Hand-over after the visit to the university space institute.

They need an Earth observation satellite, delivered on a wheeled integration stand. Their students and staff build one a year in a workshop with ordinary three-axis machines and a small cleanroom.

**In orbit**
- From 550 km, in a near-noon orbit, each image pixel covers 1.2 m of ground or less, and the strip is at least 10 km wide.
- The supply is 28 V. The load is 450 W at the peak of a pass and 150 W averaged over an orbit.
- It reaches a turning rate of 2 degrees a second within a minute, about any axis, even after one attitude actuator has failed.
- Equipment bays stay between 0 and 35 °C.
- Their ground station receives images at 8.0 to 8.4 GHz. Commands go up in S band, with a second route at 150 MHz.

**At launch**
- The slot is for a 400 kg satellite.
- It must fit a cylinder 2.0 m across and 2.0 m high above the separation plane.
- The launcher's separation band is screwed on with 36 M6 screws on a 609.6 mm circle.
- Design loads are 10 g along the launcher's axis and 5 g across it.

**On the ground**
- Satellite and stand together stay under 550 kg, for the raised floor.
- They roll through a door 2.2 m wide and 2.6 m high, then stand firm for alignment. The underside must be reachable.
- A crane lifts the satellite off the stand.
- If anything has to unfold in orbit, students will try it many times on the ground. A trial may not use up parts.
- While people work on it, nothing may release or transmit at high power by accident.

# The design

**What launch and orbit ask of 400 kg**

1. **Loads.** At 10 g the launcher pushes with 400 × 98 = 39 kN. At 5 g across, 20 kN acts at a centre of mass that I put 0.6 m above the ring, which makes 12 kN m.
2. **Turning.** I estimate 150 kg m² with everything unfolded. Two degrees a second is 0.035 rad/s, so 5.2 N m s is needed, and 0.09 N m to reach it in a minute.

**A hexagon with four wings and two cold walls**

3. **Body.** Four solar panels need four walls, and the heat needs shaded walls of its own. A square body has none left. A hexagon 1,250 mm across its walls takes four panels and two opposite radiators. A box on top carries most of the antennas and surrounds the telescope's mouth.
4. **Panels that unfold.** Each gives about 200 W. Fixed to the walls, at best two share the Sun: 2 × 200 × cos 30° = 346 W, or about 150 W averaged over the orbit, with nothing left for losses. Opened level and facing away from the Earth, four average 800 / π = 255 W. Two 40 Ah batteries cover eclipse and peaks.
5. **Load path.** Six 7075 shear webs join the corner posts to the launcher ring. The worst web pulls with 12 / (3 × 0.316) + 39 / 6 = 19 kN on two M8 screws, 9.5 kN each if they share it evenly, against 21 kN proof load for class 8.8.
6. **Lower walls.** Two 0.8 mm skins with 31.2 mm between their middles are as stiff as 16.7 mm of solid plate, at about a seventh of its mass. A milled frame gives the sandwich its screwed edge. Vents let the core's air out.

**A 4.63 m focal length in a 2 m cylinder**

7. **Optics.** An 8 µm pixel at 4.63 m covers 550 km × 8 µm / 4.63 m = 0.95 m, and 12,288 pixels cover 11.7 km. A single mirror of that focal length would be longer than the launch volume. Two mirrors 650 mm apart fold the light, and three lenses flatten the field.
8. **Spacing.** An aluminium tube 822 mm long grows 19 µm per kelvin. The secondary mirror magnifies that 34 times, to 0.65 mm at the detector, where the depth of focus is about 0.12 mm either way. So the tube is carbon fibre, held by titanium blades that bend as the aluminium ends shrink.
9. **Focus.** A self-locking piezo stage moves the secondary mirror 0.25 mm each way. Mirror and output weigh 0.59 kg, so 10 g makes 58 N against its 100 N.

**Turning with one wheel lost**

10. **Four wheels in a pyramid.** Three wheels at right angles lose an axis with the first failure. Four, tilted 55 degrees, keep all axes. With one lost, the worst direction still has 2 × 14 / √(1 / 0.41² + 1 / 0.57²) = 9.3 N m s and, likewise, 0.13 N m.
11. **The wheel.** The brass rim weighs 2.5 kg at a mean radius of 104 mm. At 4,000 rpm it holds 11.5 N m s; web and hub bring this to 14. The motor drives the flywheel directly. Two 6001 bearings carry about 4.3 kg, or 420 N at 10 g. A sealed case keeps their lubricant in. Three magnetic torque rods unload the wheels.

**Wings that students can open again and again**

12. **Release.** Cut bolts are used up in each trial. Instead, a quarter-turn actuator, reset by hand, turns a T-bolt until its head passes a slot in the panel's plate. Rubber snubbers preload each bolt by an estimated 250 N, still to be measured. Friction is then 250 × 0.2 × 4.9 mm = 0.25 N m against 1 N m.
13. **Hinges.** Two springs of 2.5 mm wire give 2.7 N m stowed and 1.1 N m open. A 3 N m s/rad damper spreads the swing over about 1.57 × 3 / 1.9 = 2.5 s. Each leaf turns on one spherical bearing, so that a panel's two hinges can't bind. Pins latch the hinges at 90 degrees, and a folding strut latches at its knee to brace the wing.

**Heat, radio and wiring**

14. **Heat.** The radiators have 0.31 m² and the white deck inside the separation band 0.23 m². At 15 °C they shed about 0.54 × 312 = 168 W. Film shields under loose amber covers insulate the rest.
15. **Antennas.** A horn with two probes serves 8.0 to 8.4 GHz, and a helix and a patch serve S band. Three 500 mm rods are a quarter wave at 150 MHz. Light welded trusses hold the helix and a navigation patch clear of the box.
16. **Cables.** Most run in lanes on a ring tray, and many along four risers. Parts fitted after the walls close plug into sockets in those walls.
17. **Inhibits.** Two separation switches and an arming plug keep the batteries off the bus. A safe plug separately blocks release and the X-band transmitters.

**Making one a year**

- Decks, webs, ring and wall frames are routed from plate. Pockets have rounded corners, and seats are faced after roughing.
- Wheel brackets, hinges and trays are milled from solid; 7075 goes where loads concentrate.
- Wheel cases, flywheels and lens barrel are turned, with mating seats cut in one chucking; the horn is turned from both ends.
- Truss bars are sawn with parallel mitres, TIG-welded and chromated.
- Covers are laser-cut flat, so each is a row of flats and straight folds.
- Bought: mirrors, lenses, camera, carbon tube and skins, cells, honeycomb, batteries, radios, sensors, actuators, dampers, bearings and separation band.

**Order of assembly and service**

1. Build the stand; set the base with posts, webs and ring on it.
2. Fit wheels, two of the torque rods and the harness tray; the third rod goes on a wall.
3. Align the telescope on a bench and lower it, with its bipods, onto the base deck.
4. Add the shoulder deck, the upper box with most of its shields and covers, and its antennas.
5. Equip each wall while it lies open, plug it in and close it.
6. Fit the remaining shields and covers, the radiators and the trackers.
7. Hang and stow the panels. The arming plug goes in last.

For service, covers and shields peel off and walls unscrew, once any panel on them is taken off. The stand's 1,160 mm opening gives access from below.

**Check against the brief**

- Pixel and strip: met by geometry, 0.95 m and 11.7 km; sharpness to be tested.
- 400 kg: not shown. The estimate just reaches it, with no reserve, and stiffer webs and posts would add to it. Mass must come out first, for instance from the back of the 18 kg primary mirror; then to be weighed.
- With stand: met on estimate, 479 kg.
- Launch volume: met, 1.81 m across the tracker hoods and 1.81 m high to the upright rod.
- Separation band: met, 36 M6 on 609.6 mm.
- Launch loads: to be tested. The first sideways mode is estimated at only 35 Hz; a launcher that asks for 45 Hz would need stiffer webs and posts, so its limit must be asked for before they are cut.
- Power: met, 255 W mean before losses against 150 W; the batteries' 2 × 40 Ah × 25.9 V = 2,070 Wh cover the 450 W peak. The 28 V bus sags to 22 V as they empty, and the makers of the bought units have to confirm that these still run.
- Turning: met on the estimated inertia.
- Bay temperature: to be tested. Sunlight and Earth's heat use up the margin at 15 °C; at 35 °C the same surfaces shed about 220 W. At 0 °C they still shed 136 W, so idle bays may need heaters, which the model has only for the batteries and telescope. A heat balance of the hottest and coldest orbits must settle that first.
- Radio bands: covered; patterns to be tested.
- Door: met, 1.81 m wide and 2.33 m high with panels stowed.
- Firm stand and underside: met, by six levelling feet and the opening.
- Crane: met on the eyes' rating. They are pulled across their shanks, which plain eye bolts aren't made for, so the four eyes swivel and are each rated for 1,000 kg in every direction. Any two can carry the satellite, at 400 / 2 = 200 kg each, or 200 / cos 45° = 283 kg on slings that lean 45 degrees. Eyes and blocks must still pass a proof load before the first lift.
- Repeated trials: not met yet. Nothing is used up, but a panel of about 5 kg makes 26 N m on the ground, far above its springs, so someone must support it. A counterweight, on a cord over a pulley above the middle of the open panel, must take that weight off their arms; straight above the stowed panel, the cord would catch the helix or the horn on two of the walls. But from a pulley 2 m above the hinges the cord slants, and pulls the stowed panel open with 49 × 0.54 × 0.35 = 9 N m. Beside springs of 2.7 N m, that would hide a stiff hinge. It has to be worked out how the pulley follows the panel, and how the cord grips the panel's edges clear of the cells.
- Accidental release or transmission: blocked by the plugs and switches while the safe plug is in; the finished circuit is to be tested. A panel trial on the satellite's own supply would need that plug out, which also frees the transmitters and the other panels. So the plug stays in, and a bench supply of 28 V and 2 × 3 = 6 A, delivered with the stand, runs one panel's two actuators. Their plugs are moved from the wall's sockets to its leads while the panel is open, and back after the last trial. The safe plug can't block this supply, so the leads are plugged into it only once someone holds the stowed panel and all others stand clear.
- Castors: met. Each carries 80 kg when shared, but 160 kg if only three touch, and 240 kg if two opposite ones take it all, too much for castors of 150 kg. These are rated for 300 kg each, since two would carry 275 kg at the permitted 550 kg.
- One a year in their workshop: not shown. The hours have to be added up, and the institute asked whether its router takes the 1,410 mm base deck and its cleanroom the 2.33 m height with a crane above it.

The model below doesn't have the counterweight with its cord and pulley yet, nor the bench supply.

design.py (build123d, millimetres) builds the pieces and their assembly, and ends with product, the parts list, where each made piece names the folder of its shop programs. Its other words: bodies: what moves as one, the first standing still; joins: how the copies of a body hold; joints: a tree, each at 0 in the pose drawn; stops: copies that meet at the end of a range; loops: pins that close a linkage; followers: pushed along until they touch; springs: their two ends; cables: drawn only; order: each copy with the way it comes from, and how far; show: about six seconds of the product at work; bends: pressed aside as the other moves; yearly: how many are made in a year; spec: the ratings, loads, sizes and flows of such a product; drives: what moves each axis; tolerances: datums, sizes and fits that matter, by piece. Part 1 of 6:

FILE: design.py
"""Earth-observation minisatellite of 400 kg on its integration stand."""

import math
import random
from collections import namedtuple
from contextlib import contextmanager
from itertools import accumulate, pairwise

from build123d import *


# ---------------------------------------------------------------- sizes
PITCH = {3: 0.5, 4: 0.7, 5: 0.8, 6: 1, 8: 1.25, 10: 1.5, 12: 1.75, 16: 2}  # ISO 261 coarse
CLEAR = {3: 3.4, 4: 4.5, 5: 5.5, 6: 6.6, 8: 9, 10: 11, 12: 13.5, 16: 17.5}  # ISO 273 medium
CAP_HEAD = {3: (5.5, 2.5), 4: (7, 3), 5: (8.5, 4), 6: (10, 5), 8: (13, 6), 10: (16, 8)}  # ISO 4762: head, key
COUNTERBORE = {4: (8, 4.4), 6: (11, 6.5), 8: (15, 9), 10: (18, 11)}
BEND_R = {5: 7.5}  # inside radius, by the sheet's thickness
LEAD_IN, EDGE_BREAK, PIN_TIP = 0.5, 0.4, 3
CABLE_HOLE, GROMMET_BORE, GROMMET_L = 11, 6, 8  # an SMA nut passes before the split grommet goes in
SOCKET_D, SOCKET_PITCH, SOCKET_PLUG_L, SOCKET_STUD_L = 12, 1, 24, 20  # M12 x 1 connectors, IEC 61076-2
SMALL_DOWEL, DOWEL, LARGE_DOWEL = (4, 10), (5, 16), (8, 20)  # ISO 2338
TIGHT, FREE = {4: 3.98, 5: 4.98, 8: 7.98, 16: 15.98}, {4: 4.02, 5: 5.02, 8: 8.02}  # holes for a press and for a slip fit
DOWEL_SLOT = 1  # in a bought unit the second dowel's hole is so much longer
HINGE_CLIP, STRUT_CLIP = 6, 4  # DIN 6799

# Stand; each plate is in two halves, which fit the router's table
STAND_R, STAND_BORE_R, STAND_T, STAND_LOW_Z, STAND_TOP_Z = 760, 580, 15, 145, 495
LEG_R, LEG_D, LEG_THREAD = 665, 75, 25
LEG_L = STAND_TOP_Z - STAND_LOW_Z - STAND_T
FOOT_SIZE, FOOT_SCREW_Y, PEDESTAL_D, PEDESTAL_L = (60, 124, 20), 50, 45, 60
JACK_AT, CASTOR_D, CASTOR_TRAIL, CASTOR_RACE_T = (607, 110), 100, 30, 8  # the foot stands outside the circle that the castor sweeps
BASE_Z = STAND_TOP_Z + STAND_T + FOOT_SIZE[2] + PEDESTAL_L

APOTHEM, BUS_H, WALL_T, WALL_W = 625, 945, 15, 694
HALF_SIDE = APOTHEM * math.tan(math.radians(30))
INNER = APOTHEM - WALL_T
SKIN_T, PAD_T, RIB_T, POCKET_R, BORDER = 3, 8, 6, 14, 25
GRID_X, GRID_H = 126, 120  # the units' screws, M5
POST_SCREW_X, POST_SCREW_H, DECK_SCREW_X = 338, (170, 370, 570, 710, 860), 120
POST_R, POST_FLANGE_X, POST_DEPTH = 690, 322, 14
BASE_T, BASE_FLOOR, BASE_BAYS = 25, 4, ((70, 235, RIB_T), (345, 476, 16), (506, 635, 16))  # radii and rib
SHOULDER_T, SHOULDER_BORE_R = 15, 285
POST_L = BUS_H - BASE_T - SHOULDER_T
RING_PCD, RING_HOLES = 609.6, 36  # 24 inch bolted launcher interface
RING_BORE_R, RING_R, RING_FLANGE_R, RING_SCREW_R, RING_SCREWS, RING_H, RING_FLANGE_T = 295, 315, 340, 328, 24, 40, 8
BAND_R, BAND_WALL_R, BAND_BORE_R, BAND_H, BAND_FLANGE_T, BAND_SEAT = 320, (290, 296), 268, 28, 6, 20  # the half of the separation band that flies
SWITCH_R, SWITCH_AZIMUTHS, UMBILICAL_AZIMUTH, SWITCH_L = 279, (105, 285), 75, 24  # the launcher's half presses the plungers
KEEPER_SIZE, KEEPER_SCREW = (20, 50, 3), 18  # until the satellite is on the launcher, a red keeper holds each plunger in
ZENITH_R, ZENITH_AZIMUTHS, ZENITH_D, ZENITH_CABLE = 491, (45, 225), 68, 6  # antennas that face away from the Earth, and the angle to their cable holes

# The six lower walls are honeycomb sandwich in a milled frame, whose flange lies on the posts and decks
SANDWICH_T, WALL_SKIN_T, FRAME_RAIL, POTTING = 32, 0.8, 10, 0.2
WALL_CORE_T, WALL_STUD_L = SANDWICH_T - 2 * WALL_SKIN_T, SANDWICH_T + 5
FIELD_X, FIELD_H = POST_FLANGE_X - 1, (BASE_T + 1, BUS_H - SHOULDER_T - 1)
WALL_VENT_D, WALL_VENT_PITCH, WALL_VENTS = 4, 125, 7  # along both upright edges of the core, whose air leaves by them
POTTED = {  # outside and bore of the inserts, which are flush with both skins
    "Wall insert M4": (11, 4), "Wall insert M5": (14, 5), "Wall sleeve M4": (11, CLEAR[4]), "Wall sleeve M6": (14, CLEAR[6]),
    "Cable sleeve": (16, CABLE_HOLE), "Socket insert": (20, SOCKET_D)}

# Harness: a ring tray on arms of the shear webs, four risers from deck to deck, and bonded tie mounts
LOOM_R, LOOM_H, LOOM_T, LOOM_SCREW_R, LOOM_ARM = (356, 456), 300, 5, (392, 432), 20
LOOM_TIES, LOOM_TIE_R, LANES, LAYERS, LANE_PITCH = 18, (364, 448), 11, 3, 7
TIE_W, TIE_T, TIE_SLOT, TIE_BORE, TIE_RISE, TIE_BASE = 5, 1.2, 5, 16, 22, (20, 20, 3)
CROSSING_H = LOOM_H + LOOM_T + LAYERS * LANE_PITCH + 15  # cables come to their lanes at this height
RISER_AT, RISER_D, RISER_STUD_L, RISER_THREAD, RISER_TIES = (110, 320), 16, 35, 22, (110, 230, 430, 580, 730, 880, 1020, 1150)
SHORT_RISER_L, LONG_RISER_L = LOOM_H - BASE_T, BUS_H - SHOULDER_T - LOOM_H - LOOM_T
COLUMN_X, COLUMN_H, LOW_TIE_H, MIDDLE_TIE_H = 265, (590, 490, 390), 220, 440
TOP_TIES = {"focus": ((-300, 70), 170), "left": ((-220, 245), 130), "right": ((-225, -360), 110)}  # under the top deck: place and heading
BULKHEAD_TIE_R, WEB_TIE_AT, RING_TIE_R, RING_TIES = 200, (520, 150), 295, (90, 135, 180, 225)

# Six shear webs carry the launch loads from the posts to the ring
SHEAR_T, SHEAR_H, SHEAR_TOE_R, SHEAR_RIM, SHEAR_STRUT = 16, 535, 290, 28, 16
SHEAR_RING_SCREWS, SHEAR_DECK_SCREW_R, SHEAR_POST_SCREWS, SHEAR_HEAD_R, SHEAR_NOTCH = (305, RING_SCREW_R), 491, (120, 220, 320, 420, 520), 691, 20

# Upper box
BOX_HALF, BOX_H, TOP_T, APERTURE_R = 361, 281, 6, 262
BOX_SEAM = BOX_HALF - WALL_T / 2
BOX_FOOT_SCREWS, BOX_CORNER_SCREWS = (-450, -150, 150, 450), (40, 130)
TOP_SIDE_SCREWS, TOP_END_SCREWS = (-520, 0, 520), (-200, 200)
EYE_H, EYE_SEAT, BLOCK_H, BLOCK_LEG, BLOCK_T, BLOCK_SCREW, BLOCK_PITCH = 240, 42, 100, 45, 14, 31, 60
EYE_RING_R, EYE_WIRE_R, EYE_RISE = 24.5, 7, 31  # swivel eye M16
HANDLING_AT = (315, 112)
ARMING_AT, TEST_SOCKET_AT, SAFE_AT = (385, 150), (432, 150), (408, 110)  # in the far side wall, where a hand reaches them on the launcher

# Blankets: twenty radiation shields under a slack cover of scrim-backed, aluminised polyimide, which is amber by itself. It is cut flat, folded and taped
SHIELDS_T, FILM_T, PUFF, SEAM_GAP, FOLD_GAP, SOFTEST, SLIT_W = 2, 0.5, 12, 0.4, 0.7, 12, 0.8
UNDER_LAP, OVER_LAP, BLANKET_T = SHIELDS_T + FILM_T / 2, SHIELDS_T + 1.5 * FILM_T, SHIELDS_T + 2 * FILM_T + PUFF
HEM_BACK, COVER_BACK, BILLOW = 78, 56, ((43, UNDER_LAP), (22, 13), (0, 19))  # from an edge of the bus: a hem's end, the next cover's edge, and the billow with its height
BOOT_SIDE, BOOT_H, BOOT_NOSE, BOOT_OPENING = 70, 165, 34, (38, 40)  # the wrap of a lifting block
BOOT_FLANKS, BOOT_CROWN = ([(-68, 5), (-52, 25), (-26, 29)], [(33, -12), (26, -48), (6, -68)]), [(12, 72), (-35, 68), (-95, 53)]  # seen from above, and along the eye
SLEEVES = {"Neck": (2, 50), "Waist": (42, 122), "Hood": (114, 199)}  # from and to, along the tracker's hood
HEAD_WRAP_L, HEAD_WRAP = 100, ((215, 57, 76), (190, 50, 73), (168, 50, 75), (142, 57, 78), (114, 54, 70))  # each flat's angle, and its distance from the axis at both ends
RADIATOR_X, RADIATOR_H, RADIATOR_T, RADIATOR_NOTCH = (-278, 105), (450, 890), 1.5, (7, 486, 600)
RADIATOR_SEAMS, SEAM_DEPTH = (575, 680, 785), 0.3

# Solar panels
PANEL_W, PANEL_H, PANEL_T, FACE_T = 750, 1020, 24, 0.5
CORE_T = PANEL_T - 2 * FACE_T
CELL_W, CELL_H, CELL_T, CELL_CROP, CELL_PITCH, CELL_ROWS, CELL_COLUMNS, CELL_FOOT = 80, 40, 0.4, 13, (81.5, 42), 23, 9, 18
HOLD_X, HOLD_Y, ANCHOR_Y = 244, 694, 512
FITTING_SCREWS = [(x, y) for x in (-6, 6) for y in (-8, 8)]
CAP_SIZE, INSERT_SIZE, HINGE_INSERT_SIZE = (32, 36, 2), (40, 44), (74, 95)
INSERT_VENT = (2, 10)  # diameter and depth: it lets the air out of a hinge insert's window, into the vented core
PANEL_ANGLES = {0: 0, 2: 71, 3: 0, 5: 0}  # by face
RADIATOR_FACES = (1, 4)
OPEN_ANGLE = 90
BLEED_AT, BLEED_SIZE = (-182, 180), (14, 100, 2)
TERMINAL_AT, TERMINAL_SIZE, ARRAY_HOLE, RELEASE_HOLE = (-70, 500), (16, 50, 3), (-230, 110), (214, 702)
ARRAY_LOOP_V, ARRAY_LOOP_RISE = 16, 25  # the foot of the array lead's slack loop above the hinge's axis, and its rise as the panel opens
FEEDTHROUGH_AT, FEEDTHROUGH_D = (-31, 500), 6  # the cells' two leads pass to the back here
HINGE_CAP_SIZE, BACK_PAD_D, BACK_PAD_T, SNUBBER_AT, REST_Y = (44, 22, 1.5), 36, 3, (133, 400), 260

# Hinges; u points away from the wall and v up, from the hinge's axis
HINGE_APOTHEM, HINGE_Z, PANEL_U, PANEL_V = 718, 568, 3, 30
HINGE_GAP = HINGE_APOTHEM - APOTHEM
HINGE_SCREW_H, LEAF_SCREW = (63, 88), (12.5, 12)
BRACKET_W, BRACKET_FOOT_T, SPRING_ROOM, LEAF_W, LEAF_GAP, LEAF_T, DISC_R = 44, 10, 28, 58, 45, 12, 28
BRACKET_BLOCK = (-32, 50)
BRACKET_LAND, BRACKET_RELIEF = 18, 1  # the foot bears only on the wall's faced flange, clear of post and skin
HINGE_PIN_D, STOP_PIN_D, STOP_PIN_L, STOP_PIN_AT = 8, 8, 55, (18.5, 23)
SWIVEL_D, SWIVEL_W, SWIVEL_BALL_W, CHEEK_HOLE = 16, 5, 8, 9.5  # one spherical bearing a hinge, ISO 12240-1 size 8; the other cheek is clear of the pin
HINGE_GRIP = LEAF_W + (SWIVEL_BALL_W - SWIVEL_W) / 2
SPRING_WIRE, SPRING_R, SPRING_COILS, SPRING_PITCH, SPRING_LEG, SPRING_PRELOAD = 2.5, 13.25, 8, 2.7, 28, 60
SPRING_PAD, COIL_RELIEF = -SPRING_R - SPRING_WIRE / 2, (2.5, 20)
LATCH_R, LATCH_D, LATCH_L, LATCH_TRAVEL, LATCH_BORE, LATCH_PLUG_L = 22.5, 6, 12, 5, 28, 6
LATCH_NOSE_D, LATCH_HOLE = (5.45, 4.6), 5.5  # the tapered nose finds its hole and takes up the play
LATCH_SPRING_D, LATCH_SPRING_WIRE, LATCH_SPRING_FREE = 5.5, 0.5, 21
LATCH_SPRING_L = LATCH_BORE + (LEAF_GAP - BRACKET_W) / 2 - LATCH_L - LATCH_TRAVEL
HINGE_DOWEL_H = (20, 75.5)  # two dowels a bracket put a panel's hinges in line
LEAF_HOLE_R, LEAF_HOLE_D, LEAF_HOLE_ANGLES = 18, 7, (-45, 0, 95, 140)
DAMPER_D, DAMPER_L, DAMPER_SCREWS, DAMPER_FLANGE = 30, 34, [(-33, -14), (-30, 21)], (38, 42)

# Struts and hold-downs
CLEVIS_W, CLEVIS_L, CLEVIS_BASE, CLEVIS_PIVOT, FORK_GAP, EYE_W, STRUT_PIN_D = 20, 36, 14, 25, 9.4, 9, 6
STRUT_D, STRUT_OFFSET, STRUT_ROOT_H, KNEE_STOWED = 10, 11, 732, (-38, 170)  # root and knee
UPPER_ROD_L, LOWER_ROD_L, BARREL_D, BARREL_L, BARREL_FROM = 524, 312, 28, 60, 55
# The knee has a spring of its own, and latches when the panel meets its stop
KNEE_W, KNEE_NECK, KNEE_DISC_R, KNEE_BUSH_D, KNEE_STUD_L = 14, 38, 22, 8, 20
KNEE_LATCH_R, KNEE_BOSS_D, KNEE_BOSS_L, KNEE_POST, KNEE_POST_AT = 16, 12, 30, (4, 24), (17, 270)
KNEE_WIRE, KNEE_SPRING_R, KNEE_COILS, KNEE_PITCH, KNEE_LEG, KNEE_MANDREL = 1.2, 6.6, 10, 1.3, 18, (10.5, 16)
KNEE_FLANGE_D, KNEE_FLANGE_T = 15, 1.5
KNEE_GAP = STRUT_OFFSET - STRUT_D
KNEE_BORE = LATCH_SPRING_L + LATCH_L + LATCH_TRAVEL - KNEE_GAP
STRUT_ROOT = (CLEVIS_PIVOT - HINGE_GAP, BASE_Z + STRUT_ROOT_H - HINGE_Z)
STRUT_TIP = (PANEL_U - CLEVIS_PIVOT, PANEL_V + ANCHOR_Y)
UPPER_LINK, LOWER_LINK = math.dist(STRUT_ROOT, KNEE_STOWED), math.dist(STRUT_TIP, KNEE_STOWED)
HOLD_H = HINGE_Z + PANEL_V + HOLD_Y - BASE_Z
HOLD_PLATE_D, HOLD_PLATE_T = 38, 4
# A T-bolt lies across the slot of a flat plate on the panel's back
HOLD_BORE, HOLD_SLOT = 13.5, (20, 8)  # the panel grows less than the wall: wherever the turned head lies in the bore, it passes the slot
T_BOLT_D, T_BOLT_HEAD, T_BOLT_L, T_BOLT_THREAD, RELEASE_TURN = 5, (11.5, 4), 15, 10, 90
HOLD_POST, HOLD_SCREW_Y, RELEASE_D, RELEASE_FLANGE_T, RELEASE_SHAFT = (30, 58, 31), 22, 30, 6, (10, 20)
RELEASE_L = HINGE_GAP + PANEL_U - HOLD_PLATE_T - HOLD_POST[2]
SNUBBER_D, SNUBBER_L, SNUBBER_SQUEEZE, SNUBBER_POST_D = 30, 20, 2.5, 16  # squeezed, two snubbers pull 250 N on each T-bolt of a stowed panel
SNUBBER_POST_L = HINGE_GAP + PANEL_U - BACK_PAD_T - SNUBBER_L + SNUBBER_SQUEEZE
SNUBBER_H, REST_H = (HINGE_Z + PANEL_V + y - BASE_Z for y in (SNUBBER_AT[1], REST_Y))
REST_SIZE, REST_FLOOR, REST_SLOT, REST_SCREW_Y = (36, 24, 68), 32, STRUT_OFFSET + STRUT_D + 0.6, 7  # it keeps the folded strut from swinging

# Reaction wheels, 14 N m s at 4000 rpm
WHEEL_AZIMUTHS, WHEEL_TILT, WHEEL_TOE_R, WHEEL_SLANT = (30, 150, 210, 330), 55, 465, 150
CASE_R, CASE_BORE_R, CASE_FLOOR, CASE_SPLIT, CASE_TOP, CASE_SCREW_R, CASE_FLANGE_T = 130, 115, 14, 46, 112, 124, 6
CASE_WELL, CASE_SPIGOT, CASE_SKIN, BEARING_SHOULDER_R, HUB_BORE, SHAFT_RELIEF = 9, 7, 3, 12, 12, (7.8, 3.15)
SEAL_CORD, SEAL_GROOVE = 3, (4, 2.4)
BEARING_BORE, BEARING_D, BEARING_W, BEARING_Z = 12, 28, 8, (12.5, 74)  # 6001
HOUSING_R, HOUSING_SCREW_R, HOUSING_FLANGE_Z = 32, 26, 18.5
MOTOR_Z, MOTOR_H, STATOR_R, ROTOR_R = 64, 16, (17, 33), (33.5, 39)
RIM_R, RIM_Z, WEB_T, HUB_R, HUB_Z = (98, 110), (24, 62), 4, 44, (86, 98)
SHAFT_SEAT_Z, SHAFT_END_Z, TOMMY_D = 94, 107, 2
TRIM_R, TRIM_HOLES, TRIM_THREAD, TRIM_SINK, TRIM_SCREW_L = 104, 6, 11, (6.5, 20), 8  # balancing holes in two planes, the lower one at the foot of a wider bore
DRIVER_R, DRIVER_HOLE_R, DRIVER_SCREW_R, DRIVER_SPACER, BOARD_T = 88, 23, 80, 12, 1.6
WHEEL_SOCKET_AT, WHEEL_SCREW_ANGLES, MOTOR_PLUG_AT, HALL_PLUG_AT = (-68, 0), (70, 110, 250, 290), (44, -52), (-64, -32)
WHEEL_VALVE_AT, WHEEL_TIE_AT = (68, 0), (-75, 70)  # the case is pumped down to 1 mbar through the valve
SADDLE_W, SADDLE_WALL, SADDLE_SLANT, SADDLE_BACK_R, SADDLE_FOOT_T, SADDLE_SCREW_R, SADDLE_SCREW_Y = 104, 5, 276, 288, 10, (272, 488), 38

# Ritchey-Chretien telescope with a corrector, f = 4.63 m
BULKHEAD_H, BULKHEAD_T, BULKHEAD_R, SPIGOT_L, BOND = 306, 40, 270, 12, 0.2
BIPOD_AZIMUTHS, BIPOD_R, BIPOD_T, BIPOD_FOOT_X, BIPOD_HEAD_X, BIPOD_SEAT = (90, 210, 330), 243, 16, 85, 15, 20
TUBE_R, TUBE_T, TUBE_L, TUBE_COLLAR_R, BAFFLE_L, BAFFLE_HOLE = 255, 2, 822, 261, 90, (26, CABLE_HOLE)
TUBE_GAP = 1  # the spigots only keep the light out: six blades at each end hold the tube, and bend as the aluminium shrinks
BLADES, BLADE_R, BLADE_T, BLADE_W, BLADE_FREE, BLADE_TAB, BLADE_SCREW_X = 6, 267, 2, 44, 36, 18, 14
HEATER_T, HEATER_L, HEATER_FROM, HEATER_SEAM, BULKHEAD_HEATER_R, HUB_HEATER_R = 0.3, 600, 100, 100, (85, 125), (92, 101)
MIRROR_R, MIRROR_HOLE_R, MIRROR_VERTEX, MIRROR_ROC, MIRROR_CONIC, MIRROR_SPACING = 240, 65, 50, 1600, -1.038, 650
FLEXURE_R, FLEXURE_H, FLEXURE_W, FLEXURE_BLADE, FLEXURE_TAB, FLEXURE_TAB_T, FLEXURE_SCREW = 152, 54, 40, 1.5, 19, (10, 6), (11, 14)
SECONDARY_R, SECONDARY_T, SECONDARY_ROC, SECONDARY_CONIC, SECONDARY_PILOT = 60, 18, 363, -2.38, (16, 3)
FOCUS_TRAVEL, FOCUS_R, FOCUS_SCREW_R = 0.25, 45, 36
CUP_R, CUP_WALL, CUP_DROP, CUP_T, CUP_FLANGE_R, CUP_PILOT = 58, 4, 35, 6, 90, 2
CUP_SCREW_R, CUP_DOWEL_ANGLES, CUP_HOLE, SHIM_D, SHIM_T = 78, (60, 300), 6.6, 16, 3
SPIDER_T, SPIDER_ARM, SPIDER_HUB_R, SPIDER_BORE_R = 30, 6, 100, 63
INNER_BAFFLE, OUTER_BAFFLE = (120, 2, 424), (200, 2, 215)  # diameter, wall, length: together they hide the open sky from the detector
BARREL_R, BARREL_SPIGOT_R, BARREL_DROP, BARREL_RISE, BARREL_SCREW = 70, 57.5, 26, 68, 44
LENS_R, LENS_CLEAR_R, LENS_RING_T, LENS_BOND, LENS_BOND_L, LENS_FILLER_D = 54, 51, 8, 1.5, 10, 2  # so thick a bond takes up what the barrel grows more than the glass
LENS_VENT_D, LENS_VENT_RISE = 2, 8  # the air between the lenses leaves through the rings, and through the barrel so far above the middle of a bond
RETAINER_T, RETAINER_SCREW_R, INSULATOR_T, INSULATOR_WALL, INSULATOR_LOBE = 6, 62.5, 8, 3, 11
DETECTOR_DROP = BARREL_DROP + RETAINER_T + INSULATOR_T
# From the detector up: radius of the upper and the lower face (plus: its centre lies above), and thickness. They flatten the field to spots of 8 um rms radius, 500 to 800 nm
LENSES = {"Field lens": (150, -100, 8), "Middle lens": (-130, -140, 20), "Front lens": (-140, -340, 20)}
DETECTOR_FLANGE_T, DETECTOR_BOX = 8, (170, 70, 80)
STRAP_W, STRAP_T, STRAP_UPPER_X, STRAP_LOWER_X, STRAP_SCREW_Y = 70, 14, (42, 60), (-45, -25), 20  # 0.5 K/W to the white deck, against 14 K/W into the optics
STEP_H = BULKHEAD_H + BULKHEAD_T - SPIGOT_L
TUBE_H = STEP_H + TUBE_GAP
SPIDER_H = TUBE_H + TUBE_L + TUBE_GAP - SPIGOT_L / 2
CUP_H = SPIDER_H + SPIDER_T + SHIM_T
MIRROR_H = BULKHEAD_H + BULKHEAD_T + FLEXURE_H
SECONDARY_H = MIRROR_H + MIRROR_VERTEX + MIRROR_SPACING
STAGE_L = CUP_H - CUP_DROP - SECONDARY_H - SECONDARY_T
COVER_R, COVER_H, COVER_DRAFT, COVER_T = 277, 200, 4, 1.2
TAPE_W, TAPE_T, TAPE_BAND_L, TAPE_BAND_Z, TAPE_BAND_AT, TAPE_TAB_L, TAPE_TABS = 25, 0.2, 195, (115, 165), 160, 45, (166, 178, 195)
TAPE_FOOT, TAPE_FEET = 18, (45, 135, 225, 315)  # four strips hold the cover's rim to the deck

# Avionics
TRAY_W, TRAY_L, TRAY_H, TRAY_WALL, TRAY_FLOOR, TRAY_BOSS_H, LID_T = 150, 144, 26, 3, 3, 9, 3
CARD_W, CARD_L, CARD_SCREW = 104, 134, (46, 61)
PLUG_SCREW, PLUG_FOOT_T = (23.55, 11.32), 2.5  # D-subminiature, shell B: half the pitch of its feet, and their distance from the edge
POWER_TRAYS, COMPUTER_TRAYS, UNIT_FLANGE_T, PLUG_W, PLUG_L, TIE_ROD_SEAT = 6, 3, 6, 53, 30, 10
UNIT_SIZES = {  # grid cells across, grid cells high, depth
    "Battery": (2, 2, 150), "Recorder": (1, 2, 160), "X band transmitter": (1, 2, 80),
    "S band transceiver": (1, 1, 70), "Gyro unit": (1, 1, 100), "Navigation receiver": (1, 1, 40), "VHF transceiver": (1, 1, 50),
    "Battery isolator": (1, 1, 80), "Fuse box": (1, 1, 50)}
LOW_BAY, HIGH_BAY, TALL_BAY, BATTERY_BAY = (-126, 492), (-126, 732), (-126, 780), (-63, 672)
LOW_RIGHT_BAY, HIGH_RIGHT_BAY, TALL_RIGHT_BAY = ((-x, h) for x, h in (LOW_BAY, HIGH_BAY, TALL_BAY))
HOT_UNITS = [("X band transmitter", TALL_BAY), ("Recorder", TALL_RIGHT_BAY)]  # on the radiator walls, with the power unit and the computer
# The heavy units on wall 2 balance the antennas, and bring the stowed centre of mass within 5 of the ring's axis
UNITS = {0: [("Battery", BATTERY_BAY)], 1: HOT_UNITS,
         2: [("S band transceiver", LOW_BAY), ("Navigation receiver", HIGH_BAY), ("Battery isolator", LOW_RIGHT_BAY), ("Gyro unit", HIGH_RIGHT_BAY)],
         3: [("Battery", BATTERY_BAY)], 4: HOT_UNITS,
         5: [("Fuse box", LOW_BAY), ("S band transceiver", HIGH_BAY), ("VHF transceiver", LOW_RIGHT_BAY)]}
CHARGE_FUSES, CHARGE_FUSE_L, CHARGE_FUSE_THREAD = {"Umbilical fuse": (-30, 0), "Test socket fuse": (30, 0)}, 40, 10  # in the isolator's lid
TORQUER_D, TORQUER_L, TORQUER_OFFSET, WALL_TORQUER_AT = 32, 400, 28, (189, 312)
DECK_TORQUERS = {"x": Rot(0, 0, 90) * Pos(474, 0, BASE_T), "y": Rot(0, 0, 270) * Pos(372, 0, BASE_T) * Rot(0, 0, 90)}

# Star tracker and sun sensors on the radiator walls
TRACKER_AT, TRACKER_DIP, HEAD_W, HEAD_L, HEAD_SCREWS = (150, 493, 87), 51, 80, 75, [(x, y) for x in (-48, 48) for y in (-8, 28)]
NECK_R, NECK_L, WAIST_R, WAIST_END, HOOD_R, HOOD_L, HOOD_T = (43, 51), 52, 55, 130, 64, 205, 2
HOOD_FLOOR, HOOD_SOCKET, HOOD_SCREW, HOOD_STOPS = 6, 6, 25, (57, 76, 96)  # the openings of floor, vane and outer stage
MOUNT_W, MOUNT_TOP, MOUNT_SCREWS = 112, 597, [(-28, 580), (28, 580), (0, 540)]
MOUNT_DOWELS, HEAD_DOWELS, MOUNT_INSERT, MOUNT_INSERT_H = [(-28, 545), (28, 545)], [(-48, 10), (48, 10)], (76, 60), 560
CUBE_W, CUBE_AT = 18, (14, -16)  # the mirror cube by which the tracker is sighted in
SUN_AT, SUN_SIZE, SUN_SCREW, SUN_CABLE = (50, 537), (80, 95, 20), (33, 40), (-5, -9)
LOW_POST_AT, LOW_POST_CABLE = (-15, 107), (14, 90)

# Antennas and sensors on the upper box; side wall places are (along, up), deck places (x, y)
# Truss and outrigger are round bars, mitred and TIG-welded between level plates; u points away from the wall, h up and w along it
ANGLE_W, ANGLE_T, ANGLE_SCREW = 35, 5, 22  # their feet are of 35 x 5 angle, screwed on under its ledge
ANGLE_SECTION = [(0, 0), (ANGLE_W, 0), (ANGLE_W, -ANGLE_T), (ANGLE_T, -ANGLE_T), (ANGLE_T, -ANGLE_W), (0, -ANGLE_W)]
TRUSS_X, TRUSS_FOOT_L, TRUSS_SCREW_W, TRUSS_FOOT_H, PLATFORM_H, KNEE_H, TRUSS_TOP, TRUSS_PLATE_T = 408, 120, 16, 42, 256, 366, 470, 8
CHORD_D, CHORD_W, BRACE_D, BRACE_W, LEG_LEAN = 10, 50, 8, 36, 34
PLATFORM_L, PLATFORM_HOLE, TRUSS_RING_BORE = 186, (70, 20), 64
PLATFORM_TOP, TRUSS_RING_H = PLATFORM_H + TRUSS_PLATE_T, TRUSS_TOP - TRUSS_PLATE_T
FOOT_U, ELBOW_U, UPPER_ELBOW_U, KNEE_U = (19 + (h - TRUSS_FOOT_H) * math.tan(math.radians(LEG_LEAN)) for h in (TRUSS_FOOT_H, PLATFORM_H, PLATFORM_TOP, KNEE_H))
STAY_U, POST_U = (30, 153), (155, 166)  # below and above
TRUSS_BARS = {  # diameter, lower and upper end (u, h, w), and how far the two bars of a cross stand aside; each has a twin on the other side
    "Truss leg": (CHORD_D, (FOOT_U, TRUSS_FOOT_H, CHORD_W), (ELBOW_U, PLATFORM_H, CHORD_W), 0),
    "Truss arm": (CHORD_D, (UPPER_ELBOW_U, PLATFORM_TOP, CHORD_W), (KNEE_U, KNEE_H, CHORD_W), 0),
    "Truss front post": (CHORD_D, (KNEE_U, KNEE_H, CHORD_W), (KNEE_U, TRUSS_RING_H, CHORD_W), 0),
    "Truss middle post": (CHORD_D, (POST_U[0], PLATFORM_TOP, CHORD_W), (POST_U[1], TRUSS_RING_H, CHORD_W), 0),
    "Truss stay": (CHORD_D, (STAY_U[0], PLATFORM_TOP, CHORD_W), (STAY_U[1], TRUSS_RING_H, CHORD_W), 0),
    "Truss leg brace": (BRACE_D, (FOOT_U, TRUSS_FOOT_H, BRACE_W), (ELBOW_U, PLATFORM_H, -BRACE_W), 4.9),
    "Truss arm brace": (BRACE_D, (UPPER_ELBOW_U + 4, PLATFORM_TOP, BRACE_W), (KNEE_U, KNEE_H, 4.2), 0),
    "Truss front brace": (BRACE_D, (KNEE_U, KNEE_H, 4.2), (KNEE_U, TRUSS_RING_H, BRACE_W), 0),
    "Truss middle brace": (BRACE_D, (POST_U[0], PLATFORM_TOP, BRACE_W), (POST_U[1], TRUSS_RING_H, -BRACE_W), 4.05),
    "Truss stay brace": (BRACE_D, (STAY_U[0], PLATFORM_TOP, BRACE_W), (STAY_U[1], TRUSS_RING_H, -BRACE_W), 4.75)}
TRUSS_CABLE_D, TRUSS_CABLE_H, TRUSS_TIE_W, TRUSS_TIES = 4, 205, 2.5, (40, 70, 100)  # the ties hold the helix's cable to an arm's brace
DISH_R, DISH_H, DISH_SKIRT, DISH_U, DISH_SCREW_R, HELIX_D, HELIX_L = 78, 38, 12, 197, 58, 28, 110
OUTRIGGER_X, OUTRIGGER_FOOT_L, OUTRIGGER_SCREW_W, OUTRIGGER_H, OUTRIGGER_SEAT, OUTRIGGER_CABLE = 533, 40, 10, 240, (118, 306), (500, 215)
OUTRIGGER_BAR, OUTRIGGER_PLATE_T, OUTRIGGER_HEAD, OUTRIGGER_PEAK, OUTRIGGER_PEAK_BAR = 4, 5, (50, 38), (76, 336), (15, 3, 35)
OUTRIGGER_UNDER = OUTRIGGER_SEAT[1] - OUTRIGGER_PLATE_T
OUTRIGGER_BARS = {
    "Outrigger stay": (OUTRIGGER_BAR, (9, OUTRIGGER_H, 16), (72, OUTRIGGER_PEAK[1], 14), 0),
    "Outrigger leg": (OUTRIGGER_BAR, (30, OUTRIGGER_H, 16), (114, OUTRIGGER_UNDER, 15), 0),
    "Outrigger hanger": (OUTRIGGER_BAR, (92, OUTRIGGER_SEAT[1], 15), (80, OUTRIGGER_PEAK[1], 14), 0),
    "Outrigger stay brace": (OUTRIGGER_BAR, (12, OUTRIGGER_H, 9), (76, OUTRIGGER_PEAK[1], -8), 2.45),
    "Outrigger leg brace": (OUTRIGGER_BAR, (27, OUTRIGGER_H, 9), (96, OUTRIGGER_UNDER, -9), 3.05)}
HORN_X, HORN_SEAT, HORN_LEAN, HORN_MOUTH_R, HORN_NECK_R, HORN_L, GUIDE_D = -500, (38, 187), 29, 78, 26, 140, 26
FEED_R, FEED_L, FEED_FLANGE_R, FEED_FLANGE_T, FEED_PILOT, FEED_SCREW_X = 24, 94, 36, 6, 2, 16
COLLAR_L, COLLAR_FLANGE_T, COLLAR_SCREW_R, COLLAR_SCREWS = 16, 4, 32.5, 6
FEED_SOCKET = FEED_PILOT + COLLAR_L
FEED_FLOOR, FEED_PROBE_D, FEED_SEAT_D, FEED_PLUG_L = 16, 6, 12, 12  # the 26 mm guide carries one mode from 6.8 to 8.8 GHz
FEED_PROBES, FEED_TURN = ((0, 32), (90, 64)), 45  # angle and height: crosswise, one and three quarter waves from the floor at 8.2 GHz
HORN_BRACKET_W, HORN_BRACKET_T, HORN_SCREW, HORN_CABLES = 90, 5, (34, 245), [(-390, 150), (-420, 150)]
ROD_D, ROD_L, ROD_RISE, ROD_SOCKET = 22, 500, 18, 28
ROD_WALL, ROD_CORE_D, ROD_GAP = 2.9, 16, 6  # the gap keeps the core off its earthed base
ROD_FEED_D, ROD_FEED_THREAD, ROD_FEED_PLUG_L, ROD_PIN, ROD_PIN_HOLE = 8, 12, 12, (4, 46), 30
SLANTED_RODS, UPRIGHT_ROD_AT = [((-325, 185), 180), ((200, -364), -90)], (-330, -332)
ROD_BASE_W, ROD_BASE_L, ROD_MOUTH, ROD_CABLE_X = 36, 60, (25, 32), -58
ROD_BASE_SCREWS, ROD_BASE_DOWELS = ([(x, y) for x in row for y in (-12, 12)] for row in ((-20, 16), (-2,)))
UPRIGHT_BASE_R, UPRIGHT_BASE_H, UPRIGHT_SCREW_R = 22, 40, 16
SUN_POST_AT, SUN_POST, MAST_AT, MAST, LOW_POST = (-330, 102), (22, 152), (-322, -255), (40, 168), (30, 87)  # side, length
LATTICE_END, LATTICE_BAR, POST_THREAD = 17, 3.5, 12
DISC_SCREWS, DISC_SEAT, DISC_TURN = [(-10, 0), (10, 0)], 4, 45  # each round sensor and patch has two M3, across the corners of a square post
KEY_PROUD, KEY_DOWELS = 4, [(0, 10), (0, -14)]  # unequal, so that the magnetometer and its mast go on one way only; the other posts have the first
GPS_AT, GPS_PEDESTAL_D, GPS_PEDESTAL_H, SENSOR_CABLE_Y = (-160, -560), 30, 55, 46

# Sockets for what is fitted after the walls are shut, and cable holes
PANEL_WALL_SOCKETS = [ARRAY_HOLE, RELEASE_HOLE, (-RELEASE_HOLE[0], RELEASE_HOLE[1])]
TRACKER_SOCKET = (240, 545)  # beside the mount, where a hand reaches it
RADIATOR_WALL_CABLES = [(SUN_AT[0] + SUN_CABLE[0], SUN_AT[1] + SUN_CABLE[1]), LOW_POST_CABLE]
SIDE_WALL_CABLES = [(TRUSS_X, TRUSS_CABLE_H), OUTRIGGER_CABLE, *HORN_CABLES]

X, Y, Z = Vector(1, 0, 0), Vector(0, 1, 0), Vector(0, 0, 1)
ON = (Align.CENTER, Align.CENTER, Align.MIN)
UNDER = (Align.CENTER, Align.CENTER, Align.MAX)


# ---------------------------------------------------------------- features
def polar(r, angle, *rest):
    return (r * math.cos(math.radians(angle)), r * math.sin(math.radians(angle)), *rest)


def turned_by(p, angle):
    return (*polar(math.hypot(*p[:2]), angle + math.degrees(math.atan2(p[1], p[0]))), *p[2:])


def circle_of(r, count, z, start=0):
    return [polar(r, start + 360 * i / count, z) for i in range(count)]


def corners_of(x, y, z):
    return [(i * x, j * y, z) for i in (-1, 1) for j in (-1, 1)]


def at_level(points, z):
    return [(*p, z) for p in points]


def point(frame, p):
    return tuple((frame * Pos(*p)).position)


def way_of(frame, way):
    return tuple((frame * Pos(*way)).position - frame.position)


def beside(place, step, heading=0):
    return tuple(a + b for a, b in zip(place, turned_by(step, heading)))


def outline(points, plane=Plane.XY):
    """A polygon on a plane; a third number on a corner is its radius."""
    flat = [p[:2] for p in points]
    if sum(a[0] * b[1] - b[0] * a[1] for a, b in zip(flat, flat[1:] + flat[:1])) < 0:
        flat.reverse()
    with BuildSketch(plane) as sketch:
        Polygon(*flat, align=None)
        for p in points:
            if len(p) > 2:
                fillet(sketch.vertices().sort_by_distance((*p[:2], 0))[0], p[2])
    return sketch.sketch


def half_section(points):
    """The (r, z) outline of a round piece."""
    return outline(points, Plane.XZ)


def window(a, b, c, bar, radius):
    """The rounded opening between three bars that run from node to node."""
    nodes, sides = (a, b, c), (math.dist(b, c), math.dist(a, c), math.dist(a, b))
    centre = [sum(p[i] * s for p, s in zip(nodes, sides)) / sum(sides) for i in (0, 1)]
    inradius = abs((b[0] - a[0]) * (c[1] - a[1]) - (c[0] - a[0]) * (b[1] - a[1])) / sum(sides)
    keep = 1 - bar / 2 / inradius
    return [(centre[0] + (p[0] - centre[0]) * keep, centre[1] + (p[1] - centre[1]) * keep, radius) for p in nodes]


def drill(points, way, d, depth, mouth=0):
    """Holes from these points on a face that looks along way; mouth is the width of a 90 degree countersink."""
    with Locations(*[Plane(origin=p, z_dir=way).location for p in points]):
        Cylinder(d / 2, depth, align=UNDER, mode=Mode.SUBTRACT)
        if mouth:
            Cone(d / 2, mouth / 2, (mouth - d) / 2, align=UNDER, mode=Mode.SUBTRACT)


def tap(points, way, d, depth):
    """Blind threads, drilled three pitches deeper."""
    drill(points, way, d, depth)
    drill(points, way, round(d - PITCH[d] + 0.01, 1), depth + 3 * PITCH[d])


def counterbore(points, way, d, depth):
    drill(points, way, CLEAR[d], depth)
    drill(points, way, *COUNTERBORE[d])


def pockets(cells, floor):
    """Pockets (x0, x1, y0, y1) in a wall's inner face, ribs between them."""
    with BuildSketch(Plane.XY.offset(-WALL_T)) as sketch:
        for x0, x1, y0, y1 in cells:
            with Locations(((x0 + x1) / 2, (y0 + y1) / 2)):
                RectangleRounded(x1 - x0 - RIB_T, y1 - y0 - RIB_T, POCKET_R)
    extrude(sketch.sketch, WALL_T - floor, mode=Mode.SUBTRACT)


def grid(xs, ys):
    return [(*x, *y) for x in zip(xs, xs[1:]) for y in zip(ys, ys[1:])]


def bent_strip(points, thickness, plane):
    """The section of a sheet bent along these points of its middle line."""
    with BuildSketch(plane) as sketch:
        with BuildLine():
            FilletPolyline(*points, radius=BEND_R[thickness] + thickness / 2)
        trace(line_width=thickness)
    return sketch.sketch


def tube(d, wall, length):
    with BuildPart() as part:
        Cylinder(d / 2, length, align=ON)
        Cylinder(d / 2 - wall, length, align=ON, mode=Mode.SUBTRACT)
    return part.part


def round_piece(points):
    with BuildPart() as part:
        revolve(half_section(points), Axis.Z)
    return part.part


# ---------------------------------------------------------------- stand
def make_stand_plate():
    corners = (-60, 0, 60)
    with BuildPart() as part:
        with BuildSketch() as sketch:
            RegularPolygon(STAND_R, 6)
            fillet(sketch.vertices(), 20)
            Circle(STAND_BORE_R, mode=Mode.SUBTRACT)
            with Locations((0.5, 0)):
                Rectangle(STAND_R, 2 * STAND_R, align=(Align.MIN, Align.CENTER), mode=Mode.INTERSECT)
            fillet(sketch.vertices().group_by(Axis.X)[0], 2)
        extrude(amount=STAND_T)
        drill([polar(LEG_R, a, STAND_T) for a in corners], Z, CLEAR[12], STAND_T, mouth=27)
        drill([turned_by((LEG_R, s * FOOT_SCREW_Y, STAND_T), a) for a in corners for s in (-1, 1)], Z, CLEAR[8], STAND_T)
        drill([turned_by((*JACK_AT, STAND_T), a) for a in corners], Z, CLEAR[16], STAND_T)
    return part.part


def make_stand_leg():
    with BuildPart() as part:
        Cylinder(LEG_D / 2, LEG_L, align=ON)
        chamfer(part.edges().filter_by(GeomType.CIRCLE), 1)
        tap([(0, 0, LEG_L)], Z, 12, LEG_THREAD)
        tap([(0, 0, 0)], -Z, 12, LEG_THREAD)
    return part.part


def make_pedestal_foot():
    with BuildPart() as part:
        with BuildSketch():
            RectangleRounded(*FOOT_SIZE[:2], 4)
        extrude(amount=FOOT_SIZE[2])
        counterbore([(0, 0, 0)], -Z, 10, FOOT_SIZE[2])
        drill([(0, s * FOOT_SCREW_Y, 0) for s in (-1, 1)], -Z, 8, FOOT_SIZE[2])
    return part.part


def make_pedestal():
    with BuildPart() as part:
        Cylinder(PEDESTAL_D / 2, PEDESTAL_L, align=ON)
        chamfer(part.edges().filter_by(GeomType.CIRCLE), 1)
        drill([(0, 0, PEDESTAL_L)], Z, CLEAR[10], PEDESTAL_L)
    return part.part


def make_castor_stem():
    return round_piece([(0, -CASTOR_RACE_T), (35, -CASTOR_RACE_T), (35, 0), (6, 0), (6, 35), (0, 35)])


def make_castor_fork():
    axle = CASTOR_D / 2 - STAND_LOW_Z
    with BuildPart() as part:
        extrude(outline([(-34, -22), (34, -22), (CASTOR_TRAIL + 16, axle - 12, 10), (CASTOR_TRAIL - 14, axle - 12, 10)], Plane.XZ), 22, both=True)
        with Locations((0, 0, -30)):
            Box(200, 37, 200, align=UNDER, mode=Mode.SUBTRACT)
        with Locations((0, 0, -CASTOR_RACE_T)):
            Cylinder(35, 22 - CASTOR_RACE_T, align=UNDER)
        with Locations((CASTOR_TRAIL, 0, axle)):
            Cylinder(5.97, 54, rotation=(90, 0, 0))
    return part.part


def make_castor_wheel():
    return round_piece([(6, -17), (CASTOR_D / 2, -17, 8), (CASTOR_D / 2, 17, 8), (6, 17)])


def make_levelling_foot():
    return round_piece([(0, 0), (35, 0), (35, 10), (14, 20), (14, 45), (8, 45), (8, 185), (0, 185)])


# ---------------------------------------------------------------- structure
def saddle_screws():
    return [(r, s * SADDLE_SCREW_Y) for r in SADDLE_SCREW_R for s in (-1, 1)]


def ring_screws(z):
    return circle_of(RING_SCREW_R, RING_SCREWS, z, 180 / RING_SCREWS)


def band_screws(z):
    return circle_of(RING_PCD / 2, RING_HOLES, z, 180 / RING_HOLES)


def band_sockets():
    """Of the two separation switches and the umbilical connector."""
    return [polar(SWITCH_R, a) for a in (*SWITCH_AZIMUTHS, UMBILICAL_AZIMUTH)]


def zenith_cable_holes():
    return [polar(ZENITH_R, a + ZENITH_CABLE) for a in ZENITH_AZIMUTHS]


def zenith_seat(azimuth):
    return Rot(0, 0, azimuth + 90) * Pos(0, -ZENITH_R, 0) * Rot(180, 0, 0)


def keeper_screws(z):
    return [turned_by((SWITCH_R, s * KEEPER_SCREW, z), a) for a in SWITCH_AZIMUTHS for s in (-1, 1)]


def bipod_holes(across, z):
    """The screws of each bipod at this distance from its middle; with none, its dowel."""
    return [turned_by((BIPOD_R, y, z), a) for a in BIPOD_AZIMUTHS for y in sorted({-across, across})]


def strap_screws(xs, z):
    return [(x, s * STRAP_SCREW_Y, z) for x in xs for s in (-1, 1)]


def deck_edge_screws(z):
    """For each wall: its normal, and the threads in a deck's edge."""
    return [(polar(1, a, 0), [turned_by((INNER, s * DECK_SCREW_X, z), a) for s in (-1, 1)]) for a in range(30, 360, 60)]

def make_base_deck():
    with BuildPart() as part:
        with BuildSketch():
            RegularPolygon(INNER, 6, major_radius=False)
        extrude(amount=BASE_T)
        with BuildSketch(Plane.XY.offset(BASE_FLOOR)) as bays:
            for inner, outer, rib in reversed(BASE_BAYS):
                Circle(outer)
                Circle(inner, mode=Mode.SUBTRACT)
                for a in range(0, 180, 30):
                    Rectangle(4 * INNER, rib, rotation=a, mode=Mode.SUBTRACT)
            RegularPolygon(INNER - BORDER, 6, major_radius=False, mode=Mode.INTERSECT)
            fillet(bays.vertices(), 12)
        extrude(amount=BASE_T, mode=Mode.SUBTRACT)
        drill(circle_of(LEG_R, 6, BASE_T), Z, 10, BASE_T)
        drill(circle_of(POST_R, 6, BASE_T), Z, CLEAR[8], BASE_T)
        drill(circle_of(POST_R, 6, 0), -Z, *COUNTERBORE[8])
        drill(ring_screws(BASE_T), Z, 6, BASE_T)
        drill([p for r in SHEAR_RING_SCREWS for p in circle_of(r, 6, BASE_T)], Z, CLEAR[8], BASE_T)
        counterbore(circle_of(SHEAR_DECK_SCREW_R, 6, 0), -Z, 8, BASE_T)
        drill([turned_by((*p, BASE_T), a) for a in WHEEL_AZIMUTHS for p in saddle_screws()], Z, 6, BASE_T)
        drill(bipod_holes(BIPOD_FOOT_X, BASE_T), Z, CLEAR[8], BASE_T)
        drill(bipod_holes(0, BASE_T), Z, FREE[8], BASE_T)
        drill(strap_screws(STRAP_LOWER_X, BASE_T), Z, CLEAR[6], BASE_T)
        tap(corners_of(*RISER_AT, BASE_T), Z, 6, 17)
        drill([point(rod, (0, s * GRID_H, 0)) for rod in DECK_TORQUERS.values() for s in (-1, 1)], Z, 5, BASE_T)
        drill(at_level(band_sockets() + zenith_cable_holes(), BASE_T), Z, CABLE_HOLE, BASE_T)
        tap([point(zenith_seat(a), p) for a in ZENITH_AZIMUTHS for p in DISC_SCREWS], -Z, 3, 7.5)
        for way, points in deck_edge_screws(BASE_T / 2):
            tap(points, way, 6, 13.5)
    return part.part


def make_launcher_ring():
    with BuildPart() as part:
        revolve(half_section([(RING_BORE_R, 0), (RING_FLANGE_R, 0), (RING_FLANGE_R, RING_FLANGE_T), (RING_R, RING_FLANGE_T), (RING_R, RING_H), (RING_BORE_R, RING_H)]), Axis.Z)
        drill(ring_screws(RING_FLANGE_T), Z, CLEAR[6], RING_FLANGE_T)
        drill([p for r in SHEAR_RING_SCREWS for p in circle_of(r, 6, RING_H)], Z, CLEAR[8], RING_H)
        drill(circle_of(SHEAR_RING_SCREWS[0], 6, RING_H), Z, COUNTERBORE[8][0], RING_H - RING_FLANGE_T)
        tap(band_screws(RING_H), Z, 6, 14)
    return part.part


def make_separation_band():
    """It hangs under z = 0; the launcher's half clamps its lip and pushes it off by springs."""
    inner, outer = BAND_WALL_R
    with BuildPart() as part:
        revolve(half_section([(inner, 0), (BAND_R, 0), (BAND_R, -BAND_FLANGE_T), (outer, -BAND_FLANGE_T), (outer, 6 - BAND_H), (outer + 3, 3 - BAND_H), (outer + 3, -BAND_H),
                              (BAND_BORE_R, -BAND_H), (BAND_BORE_R, -BAND_SEAT), (inner, -BAND_SEAT)]), Axis.Z)
        drill(band_screws(0), Z, CLEAR[6], BAND_FLANGE_T)
        drill(at_level(band_sockets(), -BAND_SEAT), Z, SOCKET_D, BAND_H - BAND_SEAT)
        drill(keeper_screws(-BAND_SEAT), Z, 4, BAND_H - BAND_SEAT)
    return part.part


def make_switch_keeper():
    with BuildPart() as part:
        with BuildSketch():
            RectangleRounded(*KEEPER_SIZE[:2], 4)
            with GridLocations(0, 2 * KEEPER_SCREW, 1, 2):
                Circle(CLEAR[4] / 2, mode=Mode.SUBTRACT)
        extrude(amount=KEEPER_SIZE[2])
    return part.part


def post_point(apothem, across, side):
    """A point of the corner post's section, from its place on the wall to one side."""
    x, y = turned_by((apothem, -across), 30)
    return (x - POST_R, side * y)


def post_section():
    half = [(APOTHEM, WALL_W / 2 + 0.3), (INNER, WALL_W / 2 + 0.3), (INNER, POST_FLANGE_X), (INNER - POST_DEPTH, POST_FLANGE_X)]
    return [(2 * HALF_SIDE - POST_R, 0), *[post_point(*p, 1) for p in half], *[post_point(*p, -1) for p in reversed(half)]]


def make_corner_post():
    with BuildPart() as part:
        extrude(outline(post_section()), POST_L)
        tap([(0, 0, POST_L)], Z, 8, 17)
        tap([(0, 0, 0)], -Z, 8, 17)
        for side in (-1, 1):
            tap([(*post_point(INNER, POST_SCREW_X, side), h - BASE_T) for h in POST_SCREW_H + HINGE_SCREW_H], polar(1, side * 30, 0), 6, 13.5)
        heads = [(SHEAR_HEAD_R - POST_R, 0, h - BASE_T) for h in SHEAR_POST_SCREWS]
        with Locations(*heads):
            Box(60, 60, SHEAR_NOTCH, align=(Align.MIN, Align.CENTER, Align.CENTER), mode=Mode.SUBTRACT)
        drill(heads, X, CLEAR[8], 2 * POST_DEPTH)
    return part.part


def make_shear_web():
    """x is the radius, y the height above the deck."""
    toe, heel, rim = SHEAR_TOE_R, POST_R + post_point(INNER - POST_DEPTH, POST_FLANGE_X, 1)[0], SHEAR_RIM
    slope = math.atan2(SHEAR_H - rim, heel - rim - toe)
    bay = [(toe + SHEAR_STRUT / math.sin(slope), rim), (heel - rim, rim), (heel - rim, SHEAR_H - SHEAR_STRUT / math.cos(slope))]
    edge, tip, top, under = lambda y: toe + (y - rim) / math.tan(slope), LOOM_SCREW_R[0] - 12, SHORT_RISER_L, SHORT_RISER_L - LOOM_ARM
    arm = [(edge(top), top, POCKET_R), (tip, top), (tip, under), (edge(under), under, POCKET_R)]
    with BuildPart() as part:
        extrude(outline([(toe, 0), (heel, 0), (heel, SHEAR_H), (heel - rim, SHEAR_H), *arm, (toe, rim)]), SHEAR_T / 2, both=True)
        tap([(r, top, 0) for r in LOOM_SCREW_R], Y, 5, 12.5)
        extrude(outline(at_level(bay, POCKET_R), Plane.XY.offset(SKIN_T - SHEAR_T / 2)), SHEAR_T, mode=Mode.SUBTRACT)
        tap([(r, 0, 0) for r in (*SHEAR_RING_SCREWS, SHEAR_DECK_SCREW_R)], -Y, 8, 19.5)
        tap([(heel, h - BASE_T, 0) for h in SHEAR_POST_SCREWS], X, 8, 19.5)
    return part.part


def wall_screws():
    return [(s * POST_SCREW_X, h) for s in (-1, 1) for h in POST_SCREW_H] + [(s * DECK_SCREW_X, h) for s in (-1, 1) for h in (BASE_T / 2, BUS_H - SHOULDER_T / 2)]


def field(inset, z):
    """The outline of a lower wall's sandwich."""
    x, low, high = FIELD_X - inset, FIELD_H[0] + inset, FIELD_H[1] - inset
    return outline([(-x, low, POCKET_R), (x, low, POCKET_R), (x, high, POCKET_R), (-x, high, POCKET_R)], Plane.XY.offset(z))


def make_radiator_wall():
    """A lower wall's frame, outer face at z = 0."""
    with BuildPart() as part:
        Box(WALL_W, BUS_H, WALL_T, align=(Align.CENTER, Align.MIN, Align.MAX))
        extrude(field(0, 0), WALL_SKIN_T - SANDWICH_T)
        extrude(field(0, 0), -WALL_SKIN_T, mode=Mode.SUBTRACT)
        extrude(field(FRAME_RAIL, 0), -SANDWICH_T, mode=Mode.SUBTRACT)
        counterbore(at_level(wall_screws(), 0), Z, 6, WALL_T)
    return part.part


def make_panel_wall():
    with BuildPart() as part:
        add(make_radiator_wall())
        drill([(s * POST_SCREW_X, h, 0) for s in (-1, 1) for h in HINGE_SCREW_H], Z, CLEAR[6], WALL_T)
        drill([(s * POST_SCREW_X, h, 0) for s in (-1, 1) for h in HINGE_DOWEL_H], Z, FREE[5], WALL_T)
    return part.part


def strut_root_screws():
    return [(STRUT_OFFSET + x, STRUT_ROOT_H + y) for x, y in FITTING_SCREWS]


def snubber_screws():
    return [(s * SNUBBER_AT[0], SNUBBER_H) for s in (-1, 1)]


def rest_screws():
    return [(STRUT_OFFSET / 2, REST_H + s * REST_SCREW_Y) for s in (-1, 1)]


def on_mount(points):
    return [(TRACKER_AT[0] + x, h) for x, h in points]


def sun_screws():
    return [beside(SUN_AT, p) for p in corners_of(*SUN_SCREW, 0)]


def low_post_screws():
    return [(LOW_POST_AT[0] + s * 8, LOW_POST_AT[1] - LATTICE_END / 2) for s in (-1, 1)]


def potted_in(kind):
    """The places of a wall's inserts, by piece."""
    radiates = kind == "Radiator"
    for_units = {(x + u, h + v) for face, units in UNITS.items() if (face in RADIATOR_FACES) == radiates for name, (x, h) in units for u, v, _ in unit_screws(name)}
    if radiates:
        more = [beside(LOW_BAY, p) for p in corners_of(GRID_X / 2, GRID_H / 2, 0)] + [beside(WALL_TORQUER_AT, (0, s * GRID_H)) for s in (-1, 1)]
        return {"Wall insert M5": sorted(for_units) + more, "Wall insert M4": sun_screws(), "Wall sleeve M4": low_post_screws(),
                "Cable sleeve": RADIATOR_WALL_CABLES, "Socket insert": [TRACKER_SOCKET]}
    posts = [(s * HOLD_X, HOLD_H + t * HOLD_SCREW_Y) for s in (-1, 1) for t in (-1, 1)]
    return {"Wall insert M5": sorted(for_units) + posts, "Wall insert M4": rest_screws(), "Wall sleeve M6": snubber_screws(), "Socket insert": PANEL_WALL_SOCKETS}


def block_in(kind):
    """The block that is bonded between a wall's skins: piece, place, size, and the holes over it with their diameter."""
    if kind == "Radiator":
        return "Tracker insert", (TRACKER_AT[0], MOUNT_INSERT_H), MOUNT_INSERT, on_mount(MOUNT_SCREWS + MOUNT_DOWELS), CLEAR[5]
    return "Root insert", (STRUT_OFFSET, STRUT_ROOT_H), INSERT_SIZE, strut_root_screws(), COUNTERBORE[4][0]


def wall_layer(kind, inset, thickness):
    with BuildPart() as part:
        extrude(field(inset + POTTING, 0), thickness)
        for piece, spots in potted_in(kind).items():
            drill(at_level(spots, thickness), Z, POTTED[piece][0] + 2 * POTTING, thickness)
    return part.part


def make_wall_skin(kind):
    *_, holes, d = block_in(kind)
    with BuildPart() as part:
        add(wall_layer(kind, 0, WALL_SKIN_T))
        drill(at_level(holes, WALL_SKIN_T), Z, d, WALL_SKIN_T)
        with Locations((0, sum(FIELD_H) / 2)):
            with GridLocations(2 * (FIELD_X - FRAME_RAIL) - WALL_VENT_D, WALL_VENT_PITCH, 2, WALL_VENTS):
                Cylinder(WALL_VENT_D / 2, WALL_SKIN_T, align=ON, mode=Mode.SUBTRACT)
    return part.part


def make_wall_core(kind):  # its cells are not drawn
    _, at, (wide, high), *_ = block_in(kind)
    with BuildPart() as part:
        add(wall_layer(kind, FRAME_RAIL, WALL_CORE_T))
        with Locations(at):
            Box(wide + 2 * POTTING, high + 2 * POTTING, WALL_CORE_T, align=ON, mode=Mode.SUBTRACT)
    return part.part


def make_potted(piece):
    outside, bore = POTTED[piece]
    return tube(outside, (outside - bore) / 2, SANDWICH_T)


def make_root_insert():
    """The screws' heads are sunk, as a battery lies over them."""
    with BuildPart() as part:
        add(fitting_insert(WALL_CORE_T))
        drill(at_level(FITTING_SCREWS, 0), -Z, *COUNTERBORE[4])
    return part.part


def make_tracker_insert():
    with BuildPart() as part:
        with BuildSketch():
            RectangleRounded(*MOUNT_INSERT, 4)
        extrude(amount=WALL_CORE_T)
        for holes, d in ((MOUNT_SCREWS, CLEAR[5]), (MOUNT_DOWELS, FREE[5])):
            drill([(x, h - MOUNT_INSERT_H, WALL_CORE_T) for x, h in holes], Z, d, WALL_CORE_T)
    return part.part
